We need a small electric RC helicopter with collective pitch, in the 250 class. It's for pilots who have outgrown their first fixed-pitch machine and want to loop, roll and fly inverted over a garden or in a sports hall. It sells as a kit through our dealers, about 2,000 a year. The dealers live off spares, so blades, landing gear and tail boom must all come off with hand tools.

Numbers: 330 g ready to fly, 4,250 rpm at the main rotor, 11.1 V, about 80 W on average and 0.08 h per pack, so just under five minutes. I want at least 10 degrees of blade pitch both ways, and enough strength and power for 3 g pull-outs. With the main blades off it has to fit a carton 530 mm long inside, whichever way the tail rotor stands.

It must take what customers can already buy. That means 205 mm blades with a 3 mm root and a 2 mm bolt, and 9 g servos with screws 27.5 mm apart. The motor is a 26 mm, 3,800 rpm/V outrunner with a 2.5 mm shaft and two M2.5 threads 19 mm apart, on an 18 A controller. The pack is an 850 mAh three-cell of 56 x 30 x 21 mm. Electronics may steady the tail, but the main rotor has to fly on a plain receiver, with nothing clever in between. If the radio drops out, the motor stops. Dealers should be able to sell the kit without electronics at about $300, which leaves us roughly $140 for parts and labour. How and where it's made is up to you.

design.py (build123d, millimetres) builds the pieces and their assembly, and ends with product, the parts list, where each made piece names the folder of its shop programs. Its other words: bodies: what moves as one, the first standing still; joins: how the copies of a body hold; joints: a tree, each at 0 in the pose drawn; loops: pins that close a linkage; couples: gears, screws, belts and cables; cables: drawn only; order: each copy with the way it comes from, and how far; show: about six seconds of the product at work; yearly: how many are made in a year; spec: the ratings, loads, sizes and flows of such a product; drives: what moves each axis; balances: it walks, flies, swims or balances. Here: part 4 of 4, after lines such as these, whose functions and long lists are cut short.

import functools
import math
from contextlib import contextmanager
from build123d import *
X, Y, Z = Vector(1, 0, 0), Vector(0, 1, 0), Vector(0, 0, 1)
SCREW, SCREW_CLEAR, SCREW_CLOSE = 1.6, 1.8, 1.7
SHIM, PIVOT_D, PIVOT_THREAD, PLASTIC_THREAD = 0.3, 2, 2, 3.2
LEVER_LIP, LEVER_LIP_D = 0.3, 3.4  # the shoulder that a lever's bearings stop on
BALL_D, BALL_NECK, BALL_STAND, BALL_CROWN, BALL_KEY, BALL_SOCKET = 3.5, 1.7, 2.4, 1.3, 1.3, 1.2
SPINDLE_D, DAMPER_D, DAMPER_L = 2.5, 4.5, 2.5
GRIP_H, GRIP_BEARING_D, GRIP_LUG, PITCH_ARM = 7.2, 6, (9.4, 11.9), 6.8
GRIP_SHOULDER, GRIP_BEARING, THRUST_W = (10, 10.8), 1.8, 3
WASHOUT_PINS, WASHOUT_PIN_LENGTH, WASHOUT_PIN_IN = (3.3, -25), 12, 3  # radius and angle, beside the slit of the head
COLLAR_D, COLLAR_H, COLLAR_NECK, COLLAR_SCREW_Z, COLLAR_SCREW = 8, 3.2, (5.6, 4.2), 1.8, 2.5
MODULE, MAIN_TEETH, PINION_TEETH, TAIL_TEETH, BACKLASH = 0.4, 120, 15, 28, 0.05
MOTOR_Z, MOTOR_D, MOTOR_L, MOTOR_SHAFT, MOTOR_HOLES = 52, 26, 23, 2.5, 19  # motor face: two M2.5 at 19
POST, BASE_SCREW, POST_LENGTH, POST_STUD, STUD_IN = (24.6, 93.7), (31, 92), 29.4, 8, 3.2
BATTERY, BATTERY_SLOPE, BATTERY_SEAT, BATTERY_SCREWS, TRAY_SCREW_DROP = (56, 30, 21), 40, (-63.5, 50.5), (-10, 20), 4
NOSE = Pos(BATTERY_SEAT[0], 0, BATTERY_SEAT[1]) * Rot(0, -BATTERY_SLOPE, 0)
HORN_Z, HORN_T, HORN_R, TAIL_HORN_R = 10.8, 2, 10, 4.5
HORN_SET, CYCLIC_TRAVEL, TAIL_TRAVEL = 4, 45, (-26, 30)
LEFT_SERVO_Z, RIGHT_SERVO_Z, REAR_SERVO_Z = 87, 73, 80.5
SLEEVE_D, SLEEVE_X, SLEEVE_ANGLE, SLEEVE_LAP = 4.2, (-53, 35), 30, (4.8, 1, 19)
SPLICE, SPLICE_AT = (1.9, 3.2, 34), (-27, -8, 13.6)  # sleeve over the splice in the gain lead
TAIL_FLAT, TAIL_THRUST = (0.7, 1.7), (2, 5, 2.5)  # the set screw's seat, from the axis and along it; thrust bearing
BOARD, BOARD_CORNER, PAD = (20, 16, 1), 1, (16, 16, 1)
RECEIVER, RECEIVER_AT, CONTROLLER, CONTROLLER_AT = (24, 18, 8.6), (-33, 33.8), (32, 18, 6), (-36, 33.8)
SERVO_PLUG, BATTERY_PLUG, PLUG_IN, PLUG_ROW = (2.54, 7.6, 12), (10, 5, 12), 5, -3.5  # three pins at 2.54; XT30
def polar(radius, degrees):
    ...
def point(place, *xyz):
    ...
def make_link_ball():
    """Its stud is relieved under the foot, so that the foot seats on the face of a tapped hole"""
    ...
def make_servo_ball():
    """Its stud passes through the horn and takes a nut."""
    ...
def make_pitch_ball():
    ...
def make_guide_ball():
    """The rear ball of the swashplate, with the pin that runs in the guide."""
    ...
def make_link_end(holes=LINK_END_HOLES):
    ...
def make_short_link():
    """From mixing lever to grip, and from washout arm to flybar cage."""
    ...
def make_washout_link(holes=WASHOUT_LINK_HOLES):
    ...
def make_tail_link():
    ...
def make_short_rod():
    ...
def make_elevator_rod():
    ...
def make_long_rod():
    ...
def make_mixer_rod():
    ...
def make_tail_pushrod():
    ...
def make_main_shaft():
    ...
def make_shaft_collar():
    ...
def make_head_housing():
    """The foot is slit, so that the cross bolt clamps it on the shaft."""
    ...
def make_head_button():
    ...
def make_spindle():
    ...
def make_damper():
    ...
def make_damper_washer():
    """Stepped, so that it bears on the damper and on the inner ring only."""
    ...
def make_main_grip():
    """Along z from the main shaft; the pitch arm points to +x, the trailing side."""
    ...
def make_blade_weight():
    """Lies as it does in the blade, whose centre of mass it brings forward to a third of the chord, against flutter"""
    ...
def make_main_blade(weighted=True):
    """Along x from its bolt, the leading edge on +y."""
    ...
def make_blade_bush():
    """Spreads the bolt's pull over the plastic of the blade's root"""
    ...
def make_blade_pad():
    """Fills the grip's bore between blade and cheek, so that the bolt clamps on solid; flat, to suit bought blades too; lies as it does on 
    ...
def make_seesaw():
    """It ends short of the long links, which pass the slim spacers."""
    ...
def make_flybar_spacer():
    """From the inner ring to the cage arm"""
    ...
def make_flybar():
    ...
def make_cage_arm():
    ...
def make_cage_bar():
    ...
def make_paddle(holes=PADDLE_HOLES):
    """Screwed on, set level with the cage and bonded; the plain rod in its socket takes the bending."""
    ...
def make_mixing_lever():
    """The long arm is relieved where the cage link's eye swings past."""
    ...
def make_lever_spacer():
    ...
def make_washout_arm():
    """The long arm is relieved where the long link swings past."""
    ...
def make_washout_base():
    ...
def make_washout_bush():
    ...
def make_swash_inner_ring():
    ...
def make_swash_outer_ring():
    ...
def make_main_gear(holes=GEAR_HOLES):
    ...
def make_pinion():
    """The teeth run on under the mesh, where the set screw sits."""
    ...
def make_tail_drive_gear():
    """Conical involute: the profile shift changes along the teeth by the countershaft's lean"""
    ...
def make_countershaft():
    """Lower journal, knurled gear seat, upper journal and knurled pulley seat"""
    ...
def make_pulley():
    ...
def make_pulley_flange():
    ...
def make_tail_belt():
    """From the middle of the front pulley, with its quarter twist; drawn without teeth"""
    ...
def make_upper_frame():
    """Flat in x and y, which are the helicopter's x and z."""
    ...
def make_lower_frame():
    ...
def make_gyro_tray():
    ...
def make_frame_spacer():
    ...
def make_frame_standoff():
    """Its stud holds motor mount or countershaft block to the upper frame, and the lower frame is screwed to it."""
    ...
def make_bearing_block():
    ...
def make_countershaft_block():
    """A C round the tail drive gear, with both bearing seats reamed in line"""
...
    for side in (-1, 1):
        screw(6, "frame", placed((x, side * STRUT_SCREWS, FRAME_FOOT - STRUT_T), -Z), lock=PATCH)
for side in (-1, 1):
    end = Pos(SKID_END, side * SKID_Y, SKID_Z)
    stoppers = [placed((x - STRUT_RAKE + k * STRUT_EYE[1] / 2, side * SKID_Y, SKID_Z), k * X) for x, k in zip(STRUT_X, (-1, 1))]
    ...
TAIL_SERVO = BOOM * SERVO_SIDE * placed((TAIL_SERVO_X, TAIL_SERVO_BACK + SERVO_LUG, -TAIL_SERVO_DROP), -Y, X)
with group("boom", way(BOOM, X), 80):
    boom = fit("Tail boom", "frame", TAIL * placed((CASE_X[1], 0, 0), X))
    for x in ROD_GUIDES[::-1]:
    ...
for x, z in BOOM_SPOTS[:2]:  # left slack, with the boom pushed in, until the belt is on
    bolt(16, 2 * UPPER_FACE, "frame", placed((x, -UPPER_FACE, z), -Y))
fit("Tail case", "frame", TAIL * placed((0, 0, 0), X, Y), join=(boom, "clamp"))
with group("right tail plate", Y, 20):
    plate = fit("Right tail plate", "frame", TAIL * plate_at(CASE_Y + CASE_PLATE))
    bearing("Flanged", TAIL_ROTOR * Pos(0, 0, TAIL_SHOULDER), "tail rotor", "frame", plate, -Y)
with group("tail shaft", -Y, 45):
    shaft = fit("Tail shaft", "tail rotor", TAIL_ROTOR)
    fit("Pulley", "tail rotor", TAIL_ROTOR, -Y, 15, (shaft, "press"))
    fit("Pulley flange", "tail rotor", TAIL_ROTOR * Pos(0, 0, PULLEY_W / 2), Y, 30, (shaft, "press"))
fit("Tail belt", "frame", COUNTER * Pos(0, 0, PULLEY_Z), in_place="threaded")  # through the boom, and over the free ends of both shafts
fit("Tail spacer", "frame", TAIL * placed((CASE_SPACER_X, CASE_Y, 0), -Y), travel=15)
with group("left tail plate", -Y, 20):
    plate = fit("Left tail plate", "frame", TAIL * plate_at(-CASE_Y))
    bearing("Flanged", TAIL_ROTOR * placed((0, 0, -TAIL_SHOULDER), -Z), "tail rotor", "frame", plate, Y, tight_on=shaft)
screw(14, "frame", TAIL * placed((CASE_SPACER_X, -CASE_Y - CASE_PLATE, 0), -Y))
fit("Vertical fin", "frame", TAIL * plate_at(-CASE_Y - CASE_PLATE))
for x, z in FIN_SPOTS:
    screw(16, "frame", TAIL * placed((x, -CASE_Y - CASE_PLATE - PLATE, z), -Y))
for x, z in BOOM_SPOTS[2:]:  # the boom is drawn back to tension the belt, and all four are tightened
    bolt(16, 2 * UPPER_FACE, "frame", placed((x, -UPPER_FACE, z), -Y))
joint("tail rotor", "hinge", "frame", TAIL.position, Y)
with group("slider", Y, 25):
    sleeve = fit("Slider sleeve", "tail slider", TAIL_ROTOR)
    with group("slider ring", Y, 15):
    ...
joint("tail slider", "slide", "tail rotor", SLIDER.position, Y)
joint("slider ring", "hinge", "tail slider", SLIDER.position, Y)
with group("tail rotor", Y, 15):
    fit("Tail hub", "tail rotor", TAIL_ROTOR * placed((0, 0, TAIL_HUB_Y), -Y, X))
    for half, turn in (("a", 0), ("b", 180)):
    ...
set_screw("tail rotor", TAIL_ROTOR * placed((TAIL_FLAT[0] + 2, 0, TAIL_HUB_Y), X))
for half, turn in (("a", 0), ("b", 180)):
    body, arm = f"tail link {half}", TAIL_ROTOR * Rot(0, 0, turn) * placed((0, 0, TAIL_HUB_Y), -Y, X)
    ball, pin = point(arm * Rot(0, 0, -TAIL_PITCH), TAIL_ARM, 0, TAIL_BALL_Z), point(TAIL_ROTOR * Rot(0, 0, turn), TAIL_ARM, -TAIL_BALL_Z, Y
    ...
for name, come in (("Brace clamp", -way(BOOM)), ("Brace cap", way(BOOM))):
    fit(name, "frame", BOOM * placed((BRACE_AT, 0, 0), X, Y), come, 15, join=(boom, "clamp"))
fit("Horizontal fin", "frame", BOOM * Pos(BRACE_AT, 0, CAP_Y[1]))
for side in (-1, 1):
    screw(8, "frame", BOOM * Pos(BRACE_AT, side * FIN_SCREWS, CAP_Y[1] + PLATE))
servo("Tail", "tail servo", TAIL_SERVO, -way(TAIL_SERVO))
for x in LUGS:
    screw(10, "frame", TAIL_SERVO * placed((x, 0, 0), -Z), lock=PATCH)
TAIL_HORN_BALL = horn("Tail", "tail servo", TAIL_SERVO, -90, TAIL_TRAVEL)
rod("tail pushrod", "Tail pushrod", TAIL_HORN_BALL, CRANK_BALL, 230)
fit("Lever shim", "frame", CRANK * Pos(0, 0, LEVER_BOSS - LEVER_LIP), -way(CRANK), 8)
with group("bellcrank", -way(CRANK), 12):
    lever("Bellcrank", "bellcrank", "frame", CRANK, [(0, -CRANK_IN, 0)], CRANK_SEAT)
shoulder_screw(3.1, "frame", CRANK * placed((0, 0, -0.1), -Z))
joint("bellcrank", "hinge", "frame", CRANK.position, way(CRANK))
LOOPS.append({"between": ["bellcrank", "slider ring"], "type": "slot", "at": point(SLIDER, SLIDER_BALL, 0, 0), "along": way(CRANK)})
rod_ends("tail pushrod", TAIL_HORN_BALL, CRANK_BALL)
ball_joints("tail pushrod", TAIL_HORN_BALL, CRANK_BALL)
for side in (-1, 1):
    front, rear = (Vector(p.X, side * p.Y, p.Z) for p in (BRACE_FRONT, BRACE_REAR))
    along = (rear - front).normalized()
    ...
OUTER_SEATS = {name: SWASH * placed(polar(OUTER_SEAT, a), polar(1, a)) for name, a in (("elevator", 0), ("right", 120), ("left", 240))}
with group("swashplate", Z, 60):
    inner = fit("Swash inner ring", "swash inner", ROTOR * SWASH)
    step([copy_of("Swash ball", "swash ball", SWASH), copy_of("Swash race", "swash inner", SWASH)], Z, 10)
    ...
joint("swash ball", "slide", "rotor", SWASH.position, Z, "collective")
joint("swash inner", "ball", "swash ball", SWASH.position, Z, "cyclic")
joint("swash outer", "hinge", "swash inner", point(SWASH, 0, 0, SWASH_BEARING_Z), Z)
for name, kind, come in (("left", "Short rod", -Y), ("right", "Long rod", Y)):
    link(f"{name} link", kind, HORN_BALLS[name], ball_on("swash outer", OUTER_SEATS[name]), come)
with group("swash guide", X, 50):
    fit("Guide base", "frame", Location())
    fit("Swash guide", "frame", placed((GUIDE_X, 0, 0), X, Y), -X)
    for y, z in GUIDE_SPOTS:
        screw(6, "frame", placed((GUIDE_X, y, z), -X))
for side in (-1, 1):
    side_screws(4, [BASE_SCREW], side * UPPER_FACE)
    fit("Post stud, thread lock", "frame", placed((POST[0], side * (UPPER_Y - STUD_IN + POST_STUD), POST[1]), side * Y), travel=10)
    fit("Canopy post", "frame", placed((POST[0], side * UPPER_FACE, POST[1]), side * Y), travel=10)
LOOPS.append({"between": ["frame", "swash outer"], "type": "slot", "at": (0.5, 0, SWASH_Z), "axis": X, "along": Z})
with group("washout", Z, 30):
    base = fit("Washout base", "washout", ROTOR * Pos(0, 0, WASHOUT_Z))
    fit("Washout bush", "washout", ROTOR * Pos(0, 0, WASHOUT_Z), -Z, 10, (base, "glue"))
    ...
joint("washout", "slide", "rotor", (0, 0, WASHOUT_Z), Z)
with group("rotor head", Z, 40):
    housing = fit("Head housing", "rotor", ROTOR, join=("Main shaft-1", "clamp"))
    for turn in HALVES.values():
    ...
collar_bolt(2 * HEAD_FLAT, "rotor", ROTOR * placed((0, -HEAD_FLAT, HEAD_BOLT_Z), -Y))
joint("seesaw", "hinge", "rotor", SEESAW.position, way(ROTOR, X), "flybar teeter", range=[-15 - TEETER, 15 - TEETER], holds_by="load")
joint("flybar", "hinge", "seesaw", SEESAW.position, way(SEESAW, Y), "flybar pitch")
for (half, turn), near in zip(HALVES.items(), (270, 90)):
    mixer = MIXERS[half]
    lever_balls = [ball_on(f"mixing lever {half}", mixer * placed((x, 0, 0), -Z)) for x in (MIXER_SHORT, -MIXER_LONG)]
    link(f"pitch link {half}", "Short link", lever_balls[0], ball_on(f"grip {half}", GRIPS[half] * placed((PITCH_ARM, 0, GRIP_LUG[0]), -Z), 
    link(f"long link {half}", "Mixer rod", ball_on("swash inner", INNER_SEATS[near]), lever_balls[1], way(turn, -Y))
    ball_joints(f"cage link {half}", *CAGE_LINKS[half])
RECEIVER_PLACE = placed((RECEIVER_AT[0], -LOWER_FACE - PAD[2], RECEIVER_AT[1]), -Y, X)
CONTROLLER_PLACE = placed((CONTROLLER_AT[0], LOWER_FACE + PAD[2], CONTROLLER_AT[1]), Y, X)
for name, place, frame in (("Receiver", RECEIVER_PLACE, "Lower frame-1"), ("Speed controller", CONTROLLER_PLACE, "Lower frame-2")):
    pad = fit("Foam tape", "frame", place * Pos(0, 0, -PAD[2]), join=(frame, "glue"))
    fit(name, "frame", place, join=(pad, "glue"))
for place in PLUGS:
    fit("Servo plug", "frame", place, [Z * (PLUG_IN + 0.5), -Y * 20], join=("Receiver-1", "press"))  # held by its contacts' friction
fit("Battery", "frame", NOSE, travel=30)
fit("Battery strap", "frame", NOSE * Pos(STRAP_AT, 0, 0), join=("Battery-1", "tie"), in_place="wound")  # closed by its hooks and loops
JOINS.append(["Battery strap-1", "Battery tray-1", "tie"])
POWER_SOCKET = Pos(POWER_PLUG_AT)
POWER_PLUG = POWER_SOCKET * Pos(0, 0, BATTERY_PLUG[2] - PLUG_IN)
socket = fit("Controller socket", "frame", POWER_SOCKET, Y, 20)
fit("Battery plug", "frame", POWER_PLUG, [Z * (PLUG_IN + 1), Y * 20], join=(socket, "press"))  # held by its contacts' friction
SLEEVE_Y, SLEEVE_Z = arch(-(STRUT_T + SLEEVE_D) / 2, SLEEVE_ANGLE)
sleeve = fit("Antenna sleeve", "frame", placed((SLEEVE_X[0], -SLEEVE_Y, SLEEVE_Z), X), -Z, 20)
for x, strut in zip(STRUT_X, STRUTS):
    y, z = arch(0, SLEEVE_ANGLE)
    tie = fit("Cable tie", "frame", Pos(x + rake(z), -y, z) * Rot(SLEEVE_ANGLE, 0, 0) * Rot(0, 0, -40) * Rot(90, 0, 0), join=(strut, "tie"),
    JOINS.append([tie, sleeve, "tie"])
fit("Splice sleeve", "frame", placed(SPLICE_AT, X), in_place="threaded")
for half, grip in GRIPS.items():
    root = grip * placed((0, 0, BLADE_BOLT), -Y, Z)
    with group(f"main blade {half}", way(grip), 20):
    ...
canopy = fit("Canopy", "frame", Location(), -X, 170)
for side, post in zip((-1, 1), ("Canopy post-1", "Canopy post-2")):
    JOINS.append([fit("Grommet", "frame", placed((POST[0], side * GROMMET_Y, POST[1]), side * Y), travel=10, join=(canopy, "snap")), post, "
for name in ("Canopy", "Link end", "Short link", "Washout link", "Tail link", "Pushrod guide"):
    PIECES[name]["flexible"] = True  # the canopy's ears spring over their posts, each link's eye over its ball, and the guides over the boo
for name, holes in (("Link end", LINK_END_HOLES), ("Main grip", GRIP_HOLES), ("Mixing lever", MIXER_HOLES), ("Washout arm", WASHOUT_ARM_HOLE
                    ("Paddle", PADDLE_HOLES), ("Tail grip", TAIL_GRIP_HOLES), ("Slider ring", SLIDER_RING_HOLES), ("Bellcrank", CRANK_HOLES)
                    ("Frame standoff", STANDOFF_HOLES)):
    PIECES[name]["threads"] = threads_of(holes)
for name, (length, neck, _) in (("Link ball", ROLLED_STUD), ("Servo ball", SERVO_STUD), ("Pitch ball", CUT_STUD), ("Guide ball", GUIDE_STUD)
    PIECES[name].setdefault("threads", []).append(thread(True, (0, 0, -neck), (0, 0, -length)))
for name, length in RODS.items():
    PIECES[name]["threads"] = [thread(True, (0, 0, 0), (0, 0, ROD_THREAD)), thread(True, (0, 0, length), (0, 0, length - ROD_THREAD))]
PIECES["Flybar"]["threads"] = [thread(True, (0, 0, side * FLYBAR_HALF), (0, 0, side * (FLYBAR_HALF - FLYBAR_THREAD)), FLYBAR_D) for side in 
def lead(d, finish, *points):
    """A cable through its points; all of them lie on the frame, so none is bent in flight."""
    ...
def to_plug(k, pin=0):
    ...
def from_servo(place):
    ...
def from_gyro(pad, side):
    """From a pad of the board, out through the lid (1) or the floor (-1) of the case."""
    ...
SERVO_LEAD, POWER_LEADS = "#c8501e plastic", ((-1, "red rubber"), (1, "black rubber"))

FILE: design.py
CABLES = [
    *(lead(2.3, finish, point(NOSE, BATTERY[0] / 2, 8, 12 + 2.5 * k), point(NOSE, BATTERY[0] / 2 + 3, 9, 12 + 2.5 * k), (-49 - k, 16, 80 + 2 * k), (-56 - 1.8 * k, 19, 77.5 + 2 * k),
           *(point(POWER_PLUG, -2.5 * k, 0, BATTERY_PLUG[2] + out) for out in (3, 0))) for k, finish in POWER_LEADS),
    *(lead(2.3, finish, *(point(CONTROLLER_PLACE, -CONTROLLER[0] / 2 - out, 2.5 * k, CONTROLLER[2] / 2) for out in (0, 2)), (-59.5 - 1.8 * k, 19.3, 37.5 - 1.8 * k),
           *(point(POWER_SOCKET, -2.5 * k, 0, -out) for out in (3, 0))) for k, finish in POWER_LEADS),
    *(lead(1.8, finish, *(point(CONTROLLER_PLACE, CONTROLLER[0] / 2 + out, 2.2 * k, CONTROLLER[2] / 2) for out in (0, 3)), (-11.5 + 2 * k, 19, 39 - k), (-10.5 + 2.2 * k, LOWER_FACE, 44.5),
           *(point(MOTOR, *polar(MOTOR_D / 2 + out, 28 - 9 * k)) - Z * 3.5 for out in (3, 0))) for k, finish in ((-1, "red rubber"), (0, "black rubber"), (1, "yellow rubber"))),
    lead(1, SERVO_LEAD, *(point(CONTROLLER_PLACE, -CONTROLLER[0] / 2 - out, -7, CONTROLLER[2] / 2) for out in (0, 2)), (-55.5, 16, 39.5), (-53, 8, 41), (-49, -4, 43.5), (-48, -LOWER_FACE, 44.5), (-48, -20, 52), (-45.5, -20.3, 57), *to_plug(0)),
    lead(1, SERVO_LEAD, *from_servo(RIGHT_SERVO), (-5.5, -4.2, RIGHT_SERVO_Z), (-3, -8, 73), (-6, -12.5, 70.5), (-16, -14, 68), (-34, -18.5, 64), *to_plug(1)),
    lead(1, SERVO_LEAD, *from_servo(LEFT_SERVO), (-6, 0.5, 84), (-3.5, -4.5, 80), (-2, -9, 77), (-5, -15, 73), (-16, -17.5, 70), (-32, -20, 66), *to_plug(2)),
    lead(1, SERVO_LEAD, *from_servo(REAR_SERVO), (39, -25, 81.5), (43, -21, 86), (43.5, -11, 91.5), (41, 0, 94), (35, 8.5, 97.5), (18, 10, 97.5), (-20, 10, 96), (-38, 10, 93.5), (-44, 0, 89), (-41, -14, 83), (-36, -22, 68), *to_plug(3)),
    lead(1.7, "#6e1418 plastic", *from_gyro("gain", -1), (48, 13, 43), (38, 11.5, 44), (24, 4, 43), (18, -1, 35), (17.5, -5, 22), Vector(SPLICE_AT) + X * (SPLICE[2] + 6) + Z, Vector(SPLICE_AT) + X * SPLICE[2], Vector(SPLICE_AT) + X * SPLICE[2] / 2, SPLICE_AT,
         (-38, -8, 16), (-50, -8, 18.5), (-55, -8, 28), (-54, -LOWER_FACE, 36.5), (-51, -21.5, 44), (-48, -23.5, 58), (-38, -23.5, 62), *to_plug(4)),
    *(lead(1.3, finish, *from_gyro(pad, 1), (52.4 + 1.4 * k, -15, 48), (45 + 1.4 * k, -16, 72), (39.5 + 1.4 * k, -15, 88 + 0.4 * k), (33 + k, -13, 96.5 + k), (22, -11, 98 + 1.3 * k), (-5, -10, 96.5 + 1.3 * k), (-22, -10.5, 95.5 + 1.3 * k),
           (-29.5, -17 - k, 91 + k), (-30.2, -20.3 - 1.4 * k, 78), *to_plug(5, k)) for k, pad, finish in ((-1, "rudder", "#e3c62c plastic"), (0, "plus", "red plastic"), (1, "minus", "white plastic"))),
    lead(1, "#6e1418 plastic", *from_servo(TAIL_SERVO), (62, 20, 70), (57, 15, 60), (55.5, 14.5, 48), *from_gyro("servo", -1)[::-1]),
    lead(1.1, "#55565a plastic", *(point(RECEIVER_PLACE, RECEIVER[0] / 2 + out, 7, RECEIVER[2] / 2) for out in (0, 4)), (-6, -22, 42.5), (12, -23, 33), (27.5, -25, 24), (39, -27, 17), *((x, -SLEEVE_Y, SLEEVE_Z) for x in (SLEEVE_X[1], SLEEVE_X[1] - 6, SLEEVE_X[0] + 6))),
]


def sticks(turns, collective=0.0, pitch=0.0, roll=0.0, rudder=0.0):
    move = {"main rotor": 360 * turns, "tail servo": rudder, "flybar teeter": 0}
    for name, seat in OUTER_SEATS.items():
        ball = point(seat, 0, 0, BALL_STAND)
        rise = collective + ball.X * math.sin(math.radians(pitch)) + ball.Y * math.sin(math.radians(roll))
        move[f"{name} servo"] = round((math.degrees(math.asin(rise / HORN_R + math.sin(math.radians(HORN_SET)))) - HORN_SET) * HORN_LIFTS[name], 1)
    return {"move": move, "seconds": 1, "steady": True}


def copies(name, piece):
    return [place * piece for place in PLACES[name]]


if __name__ == "__main__":
    assembly = Compound(children=[
        *copies("Upper frame", make_upper_frame()),  # Upper frame
        *copies("Cyclic servo case", make_servo_case()),  # Cyclic servo case
        *copies("Cyclic servo output", make_servo_output()),  # Cyclic servo output
        *copies("Frame spacer", make_frame_spacer()),  # Frame spacer
        *copies("Screw M1.6x4, nylon patch", make_cap_screw(1.6, 4)),  # Screw M1.6x4, nylon patch
        *copies("Nut M1.6", make_nut(SCREW, 3.2, 1.3)),  # Nut M1.6
        *copies("Screw M1.6x12, nylon patch", make_cap_screw(1.6, 12)),  # Screw M1.6x12, nylon patch
        *copies("Cyclic servo horn", make_servo_horn(HORN_R)),  # Cyclic servo horn
        *copies("Servo ball", make_servo_ball()),  # Servo ball
        *copies("Bearing block", make_bearing_block()),  # Bearing block
        *copies("Main bearing inner ring", make_inner_ring(*BEARINGS["Main"])),  # Main bearing inner ring
        *copies("Main bearing outer ring", make_outer_ring(*BEARINGS["Main"])),  # Main bearing outer ring
        *copies("Screw M1.6x4, thread lock", make_cap_screw(1.6, 4)),  # Screw M1.6x4, thread lock
        *copies("Main gear", make_main_gear()),  # Main gear
        *copies("Main shaft", make_main_shaft()),  # Main shaft
        *copies("Screw M1.6x10, thread lock", make_cap_screw(1.6, 10)),  # Screw M1.6x10, thread lock
        *copies("Shaft collar", make_shaft_collar()),  # Shaft collar
        *copies("Screw M1.6x2.5, thread lock", make_cap_screw(1.6, COLLAR_SCREW)),  # Screw M1.6x2.5, thread lock
        *copies("Screw M1.6x3, thread lock", make_cap_screw(1.6, 3)),  # Screw M1.6x3, thread lock
        *copies("Countershaft", make_countershaft()),  # Countershaft
        *copies("Tail drive gear", make_tail_drive_gear()),  # Tail drive gear
        *copies("Countershaft block", make_countershaft_block()),  # Countershaft block
        *copies("Slider bearing inner ring", make_inner_ring(*BEARINGS["Slider"])),  # Slider bearing inner ring
        *copies("Slider bearing outer ring", make_outer_ring(*BEARINGS["Slider"])),  # Slider bearing outer ring
        *copies("Pulley", make_pulley()),  # Pulley
        *copies("Pulley flange", make_pulley_flange()),  # Pulley flange
        *copies("Flanged bearing inner ring", make_inner_ring(*BEARINGS["Flanged"][:3])),  # Flanged bearing inner ring
        *copies("Flanged bearing outer ring", make_outer_ring(*BEARINGS["Flanged"])),  # Flanged bearing outer ring
        *copies("Motor stator", make_motor_stator()),  # Motor stator
        *copies("Motor rotor", make_motor_rotor()),  # Motor rotor
        *copies("Pinion", make_pinion()),  # Pinion
        *copies("Set screw, thread lock", make_set_screw(2)),  # Set screw, thread lock
        *copies("Motor mount", make_motor_mount()),  # Motor mount
        *copies("Screw M2.5x6, thread lock", make_cap_screw(2.5, 6)),  # Screw M2.5x6, thread lock
        *copies("Lower frame", make_lower_frame()),  # Lower frame
        *copies("Frame standoff", make_frame_standoff()),  # Frame standoff
        *copies("Gyro tray", make_gyro_tray()),  # Gyro tray
        *copies("Bottom plate", make_bottom_plate()),  # Bottom plate
        *copies("Battery tray", make_battery_tray()),  # Battery tray
        *copies("Screw M1.6x5, nylon patch", make_cap_screw(1.6, 5)),  # Screw M1.6x5, nylon patch
        *copies("Gyro case", make_gyro_case()),  # Gyro case
        *copies("Gyro board", make_gyro_board()),  # Gyro board
        *copies("Gyro lid", make_gyro_lid()),  # Gyro lid
        *copies("Screw M1.6x10, nylon patch", make_cap_screw(1.6, 10)),  # Screw M1.6x10, nylon patch
        *copies("Foam tape", make_pack(PAD, 0)),  # Foam tape
        *copies("Landing strut", make_landing_strut()),  # Landing strut
        *copies("Screw M1.6x6, nylon patch", make_cap_screw(1.6, 6)),  # Screw M1.6x6, nylon patch
        *copies("Skid", make_skid()),  # Skid
        *copies("Skid cap", make_skid_cap()),  # Skid cap
        *copies("Skid stopper", make_skid_stopper()),  # Skid stopper
        *copies("Tail boom", make_tail_boom()),  # Tail boom
        *copies("Tail case", make_tail_case()),  # Tail case
        *copies("Right tail plate", make_right_tail_plate()),  # Right tail plate
        *copies("Tail shaft", make_tail_shaft()),  # Tail shaft
        *copies("Tail spacer", make_tail_spacer()),  # Tail spacer
        *copies("Left tail plate", make_left_tail_plate()),  # Left tail plate
        *copies("Screw M1.6x14, thread lock", make_cap_screw(1.6, 14)),  # Screw M1.6x14, thread lock
        *copies("Vertical fin", make_vertical_fin()),  # Vertical fin
        *copies("Screw M1.6x16, thread lock", make_cap_screw(1.6, 16)),  # Screw M1.6x16, thread lock
        *copies("Pushrod guide", make_pushrod_guide()),  # Pushrod guide
        *copies("Servo clamp", make_servo_clamp()),  # Servo clamp
        *copies("Boom block", make_boom_block()),  # Boom block
        *copies("Tail belt", make_tail_belt()),  # Tail belt
        *copies("Slider sleeve", make_slider_sleeve()),  # Slider sleeve
        *copies("Slider ring", make_slider_ring()),  # Slider ring
        *copies("Link ball", make_link_ball()),  # Link ball
        *copies("Pitch yoke", make_pitch_yoke()),  # Pitch yoke
        *copies("Tail hub", make_tail_hub()),  # Tail hub
        *copies("Tail grip", make_tail_grip()),  # Tail grip
        *copies("Lever bearing inner ring", make_inner_ring(*BEARINGS["Lever"])),  # Lever bearing inner ring
        *copies("Lever bearing outer ring", make_outer_ring(*BEARINGS["Lever"])),  # Lever bearing outer ring
        *copies("Tail thrust bearing housing race", make_ring(TAIL_THRUST[0] + 0.2, TAIL_THRUST[1], TAIL_THRUST[2] / 2)),  # Tail thrust bearing housing race
        *copies("Tail thrust bearing shaft race", make_ring(TAIL_THRUST[0], TAIL_THRUST[1] - 0.2, TAIL_THRUST[2] / 2 - 0.05)),  # Tail thrust bearing shaft race
        *copies("Shoulder screw 5, thread lock", make_shoulder_screw(5)),  # Shoulder screw 5, thread lock
        *copies("Shoulder screw 2.5, thread lock", make_shoulder_screw(2.5)),  # Shoulder screw 2.5, thread lock
        *copies("Tail blade", make_tail_blade()),  # Tail blade
        *copies("Collar screw, thread lock", make_cap_screw(1.6, 8)),  # Collar screw, thread lock
        *copies("Screw M1.6x8, thread lock", make_cap_screw(1.6, 8)),  # Screw M1.6x8, thread lock
        *copies("Tail link", make_tail_link()),  # Tail link
        *copies("Horizontal fin", make_horizontal_fin()),  # Horizontal fin
        *copies("Brace clamp", make_brace_clamp()),  # Brace clamp
        *copies("Brace cap", make_brace_cap()),  # Brace cap
        *copies("Tail servo case", make_servo_case()),  # Tail servo case
        *copies("Tail servo output", make_servo_output()),  # Tail servo output
        *copies("Tail servo horn", make_servo_horn(TAIL_HORN_R)),  # Tail servo horn
        *copies("Tail pushrod", make_tail_pushrod()),  # Tail pushrod
        *copies("Pivot shim", make_ring(PIVOT_D, 2.6, SHIM)),  # Pivot shim
        *copies("Lever shim", make_ring(PIVOT_D, 2.6, SHIM + LEVER_LIP)),  # Lever shim
        *copies("Bellcrank", make_bellcrank()),  # Bellcrank
        *copies("Shoulder screw 3.1, thread lock", make_shoulder_screw(3.1)),  # Shoulder screw 3.1, thread lock
        *copies("Link end", make_link_end()),  # Link end
        *copies("Brace rod", make_brace_rod()),  # Brace rod
        *copies("Brace end", make_brace_end()),  # Brace end
        *copies("Swash inner ring", make_swash_inner_ring()),  # Swash inner ring
        *copies("Swash ball", make_swash_ball()),  # Swash ball
        *copies("Swash race", make_swash_race()),  # Swash race
        *copies("Swash outer ring", make_swash_outer_ring()),  # Swash outer ring
        *copies("Swash bearing inner ring", make_inner_ring(*BEARINGS["Swash"])),  # Swash bearing inner ring
        *copies("Swash bearing outer ring", make_outer_ring(*BEARINGS["Swash"])),  # Swash bearing outer ring
        *copies("Guide ball", make_guide_ball()),  # Guide ball
        *copies("Elevator rod", make_elevator_rod()),  # Elevator rod
        *copies("Short rod", make_short_rod()),  # Short rod
        *copies("Long rod", make_long_rod()),  # Long rod
        *copies("Guide base", make_guide_base()),  # Guide base
        *copies("Swash guide", make_swash_guide()),  # Swash guide
        *copies("Screw M1.6x6, thread lock", make_cap_screw(1.6, 6)),  # Screw M1.6x6, thread lock
        *copies("Post stud, thread lock", make_set_screw(POST_STUD)),  # Post stud, thread lock
        *copies("Canopy post", make_canopy_post()),  # Canopy post
        *copies("Washout base", make_washout_base()),  # Washout base
        *copies("Washout bush", make_washout_bush()),  # Washout bush
        *copies("Washout arm", make_washout_arm()),  # Washout arm
        *copies("Washout link", make_washout_link()),  # Washout link
        *copies("Shoulder screw 2.8, nylon patch", make_shoulder_screw(2.8, PLASTIC_THREAD)),  # Shoulder screw 2.8, nylon patch

        *copies("Head housing", make_head_housing()),  # Head housing
        *copies("Guide pin", make_ring(0, 1, WASHOUT_PIN_LENGTH)),  # Guide pin
        *copies("Seesaw", make_seesaw()),  # Seesaw
        *copies("Shoulder screw 1.5, thread lock", make_shoulder_screw(1.5)),  # Shoulder screw 1.5, thread lock
        *copies("Flybar bearing inner ring", make_inner_ring(*BEARINGS["Flybar"])),  # Flybar bearing inner ring
        *copies("Flybar bearing outer ring", make_outer_ring(*BEARINGS["Flybar"])),  # Flybar bearing outer ring
        *copies("Lever spacer", make_lever_spacer()),  # Lever spacer
        *copies("Mixing lever", make_mixing_lever()),  # Mixing lever
        *copies("Shoulder screw 7, thread lock", make_shoulder_screw(7)),  # Shoulder screw 7, thread lock
        *copies("Flybar", make_flybar()),  # Flybar
        *copies("Flybar spacer", make_flybar_spacer()),  # Flybar spacer
        *copies("Cage arm", make_cage_arm()),  # Cage arm
        *copies("Cage bar", make_cage_bar()),  # Cage bar
        *copies("Paddle", make_paddle()),  # Paddle
        *copies("Damper", make_damper()),  # Damper
        *copies("Spindle", make_spindle()),  # Spindle
        *copies("Damper washer", make_damper_washer()),  # Damper washer
        *copies("Main grip", make_main_grip()),  # Main grip
        *copies("Grip bearing inner ring", make_inner_ring(*BEARINGS["Grip"])),  # Grip bearing inner ring
        *copies("Grip bearing outer ring", make_outer_ring(*BEARINGS["Grip"])),  # Grip bearing outer ring
        *copies("Pitch ball", make_pitch_ball()),  # Pitch ball
        *copies("Thrust spacer", make_ring(4.9, 5.9, SHIM)),  # Thrust spacer
        *copies("Thrust bearing housing race", make_ring(SPINDLE_D + 0.2, GRIP_BEARING_D, THRUST_W / 2)),  # Thrust bearing housing race
        *copies("Thrust bearing shaft race", make_ring(SPINDLE_D, GRIP_BEARING_D - 0.2, THRUST_W / 2 - 0.05)),  # Thrust bearing shaft race
        *copies("Spindle washer", make_ring(1.7, 4, SHIM)),  # Spindle washer
        *copies("Head button", make_head_button()),  # Head button
        *copies("Short link", make_short_link()),  # Short link
        *copies("Mixer rod", make_mixer_rod()),  # Mixer rod
        *copies("Receiver", make_receiver()),  # Receiver
        *copies("Speed controller", make_pack(CONTROLLER, 1.5)),  # Speed controller
        *copies("Servo plug", make_servo_plug()),  # Servo plug
        *copies("Battery", make_pack(BATTERY, 1.1)),  # Battery
        *copies("Battery strap", make_battery_strap()),  # Battery strap
        *copies("Battery plug", make_battery_plug()),  # Battery plug
        *copies("Controller socket", make_controller_socket()),  # Controller socket
        *copies("Antenna sleeve", make_antenna_sleeve()),  # Antenna sleeve
        *copies("Cable tie", make_cable_tie()),  # Cable tie
        *copies("Splice sleeve", make_ring(*SPLICE)),  # Splice sleeve
        *copies("Main blade", make_main_blade()),  # Main blade
        *copies("Blade weight", make_blade_weight()),  # Blade weight
        *copies("Blade bush", make_blade_bush()),  # Blade bush
        *copies("Blade pad", make_blade_pad()),  # Blade pad
        *copies("Blade bolt, thread lock", make_cap_screw(2, 9)),  # Blade bolt, thread lock
        *copies("Nut M2", make_nut(2, 4, 1.6)),  # Nut M2
        *copies("Canopy", make_canopy()),  # Canopy
        *copies("Grommet", make_grommet()),  # Grommet
    ])

product = {
    "name": "HK-RC collective-pitch helicopter",
    "yearly": 2000,
    "pieces": PIECES,
    "bodies": BODIES,
    "joins": JOINS,
    "joints": JOINTS,
    "loops": LOOPS,
    "couples": [
        {"follows": "motor", "drive": "main rotor", "ratio": MAIN_TEETH / PINION_TEETH, "between": ["Pinion-1", "Main gear-1"]},
        {"follows": "countershaft", "drive": "main rotor", "ratio": MAIN_TEETH / TAIL_TEETH, "between": ["Tail drive gear-1", "Main gear-1"]},
        {"follows": "tail rotor", "drive": "countershaft", "between": ["Pulley-2", "Pulley-1"], "belt": "Tail belt-1", "ratio": 1},
    ],
    "drives": [
        # rated at 12 A and peak at 18 A, after the losses of motor and gears
        {"joint": "main rotor", "by": ["Motor stator-1", "Motor rotor-1"], "rated": 0.21, "peak": 0.33, "speed": 25500},
        *({"joint": f"{name} servo", "by": [f"Cyclic servo case-{k}", f"Cyclic servo output-{k}"], "rated": 0.05, "peak": 0.15, "speed": 500} for k, name in enumerate(("left", "elevator", "right"), 1)),
        {"joint": "tail servo", "by": ["Tail servo case-1", "Tail servo output-1"], "rated": 0.045, "peak": 0.14, "speed": 600},
    ],
    "balances": True,
    "cables": CABLES,
    "order": STEPS[0],
    "show": [
        sticks(1),
        sticks(2, collective=2.4, rudder=20),
        sticks(3, collective=1, pitch=8, rudder=-20),
        sticks(4, roll=8, rudder=20),
        sticks(5, collective=-4.4, rudder=-10),
        sticks(6),
    ],
    "spec": {"grams": 330, "volts": 11.1, "watts": 80, "run_hours": 0.08, "rpm": 4250},
}
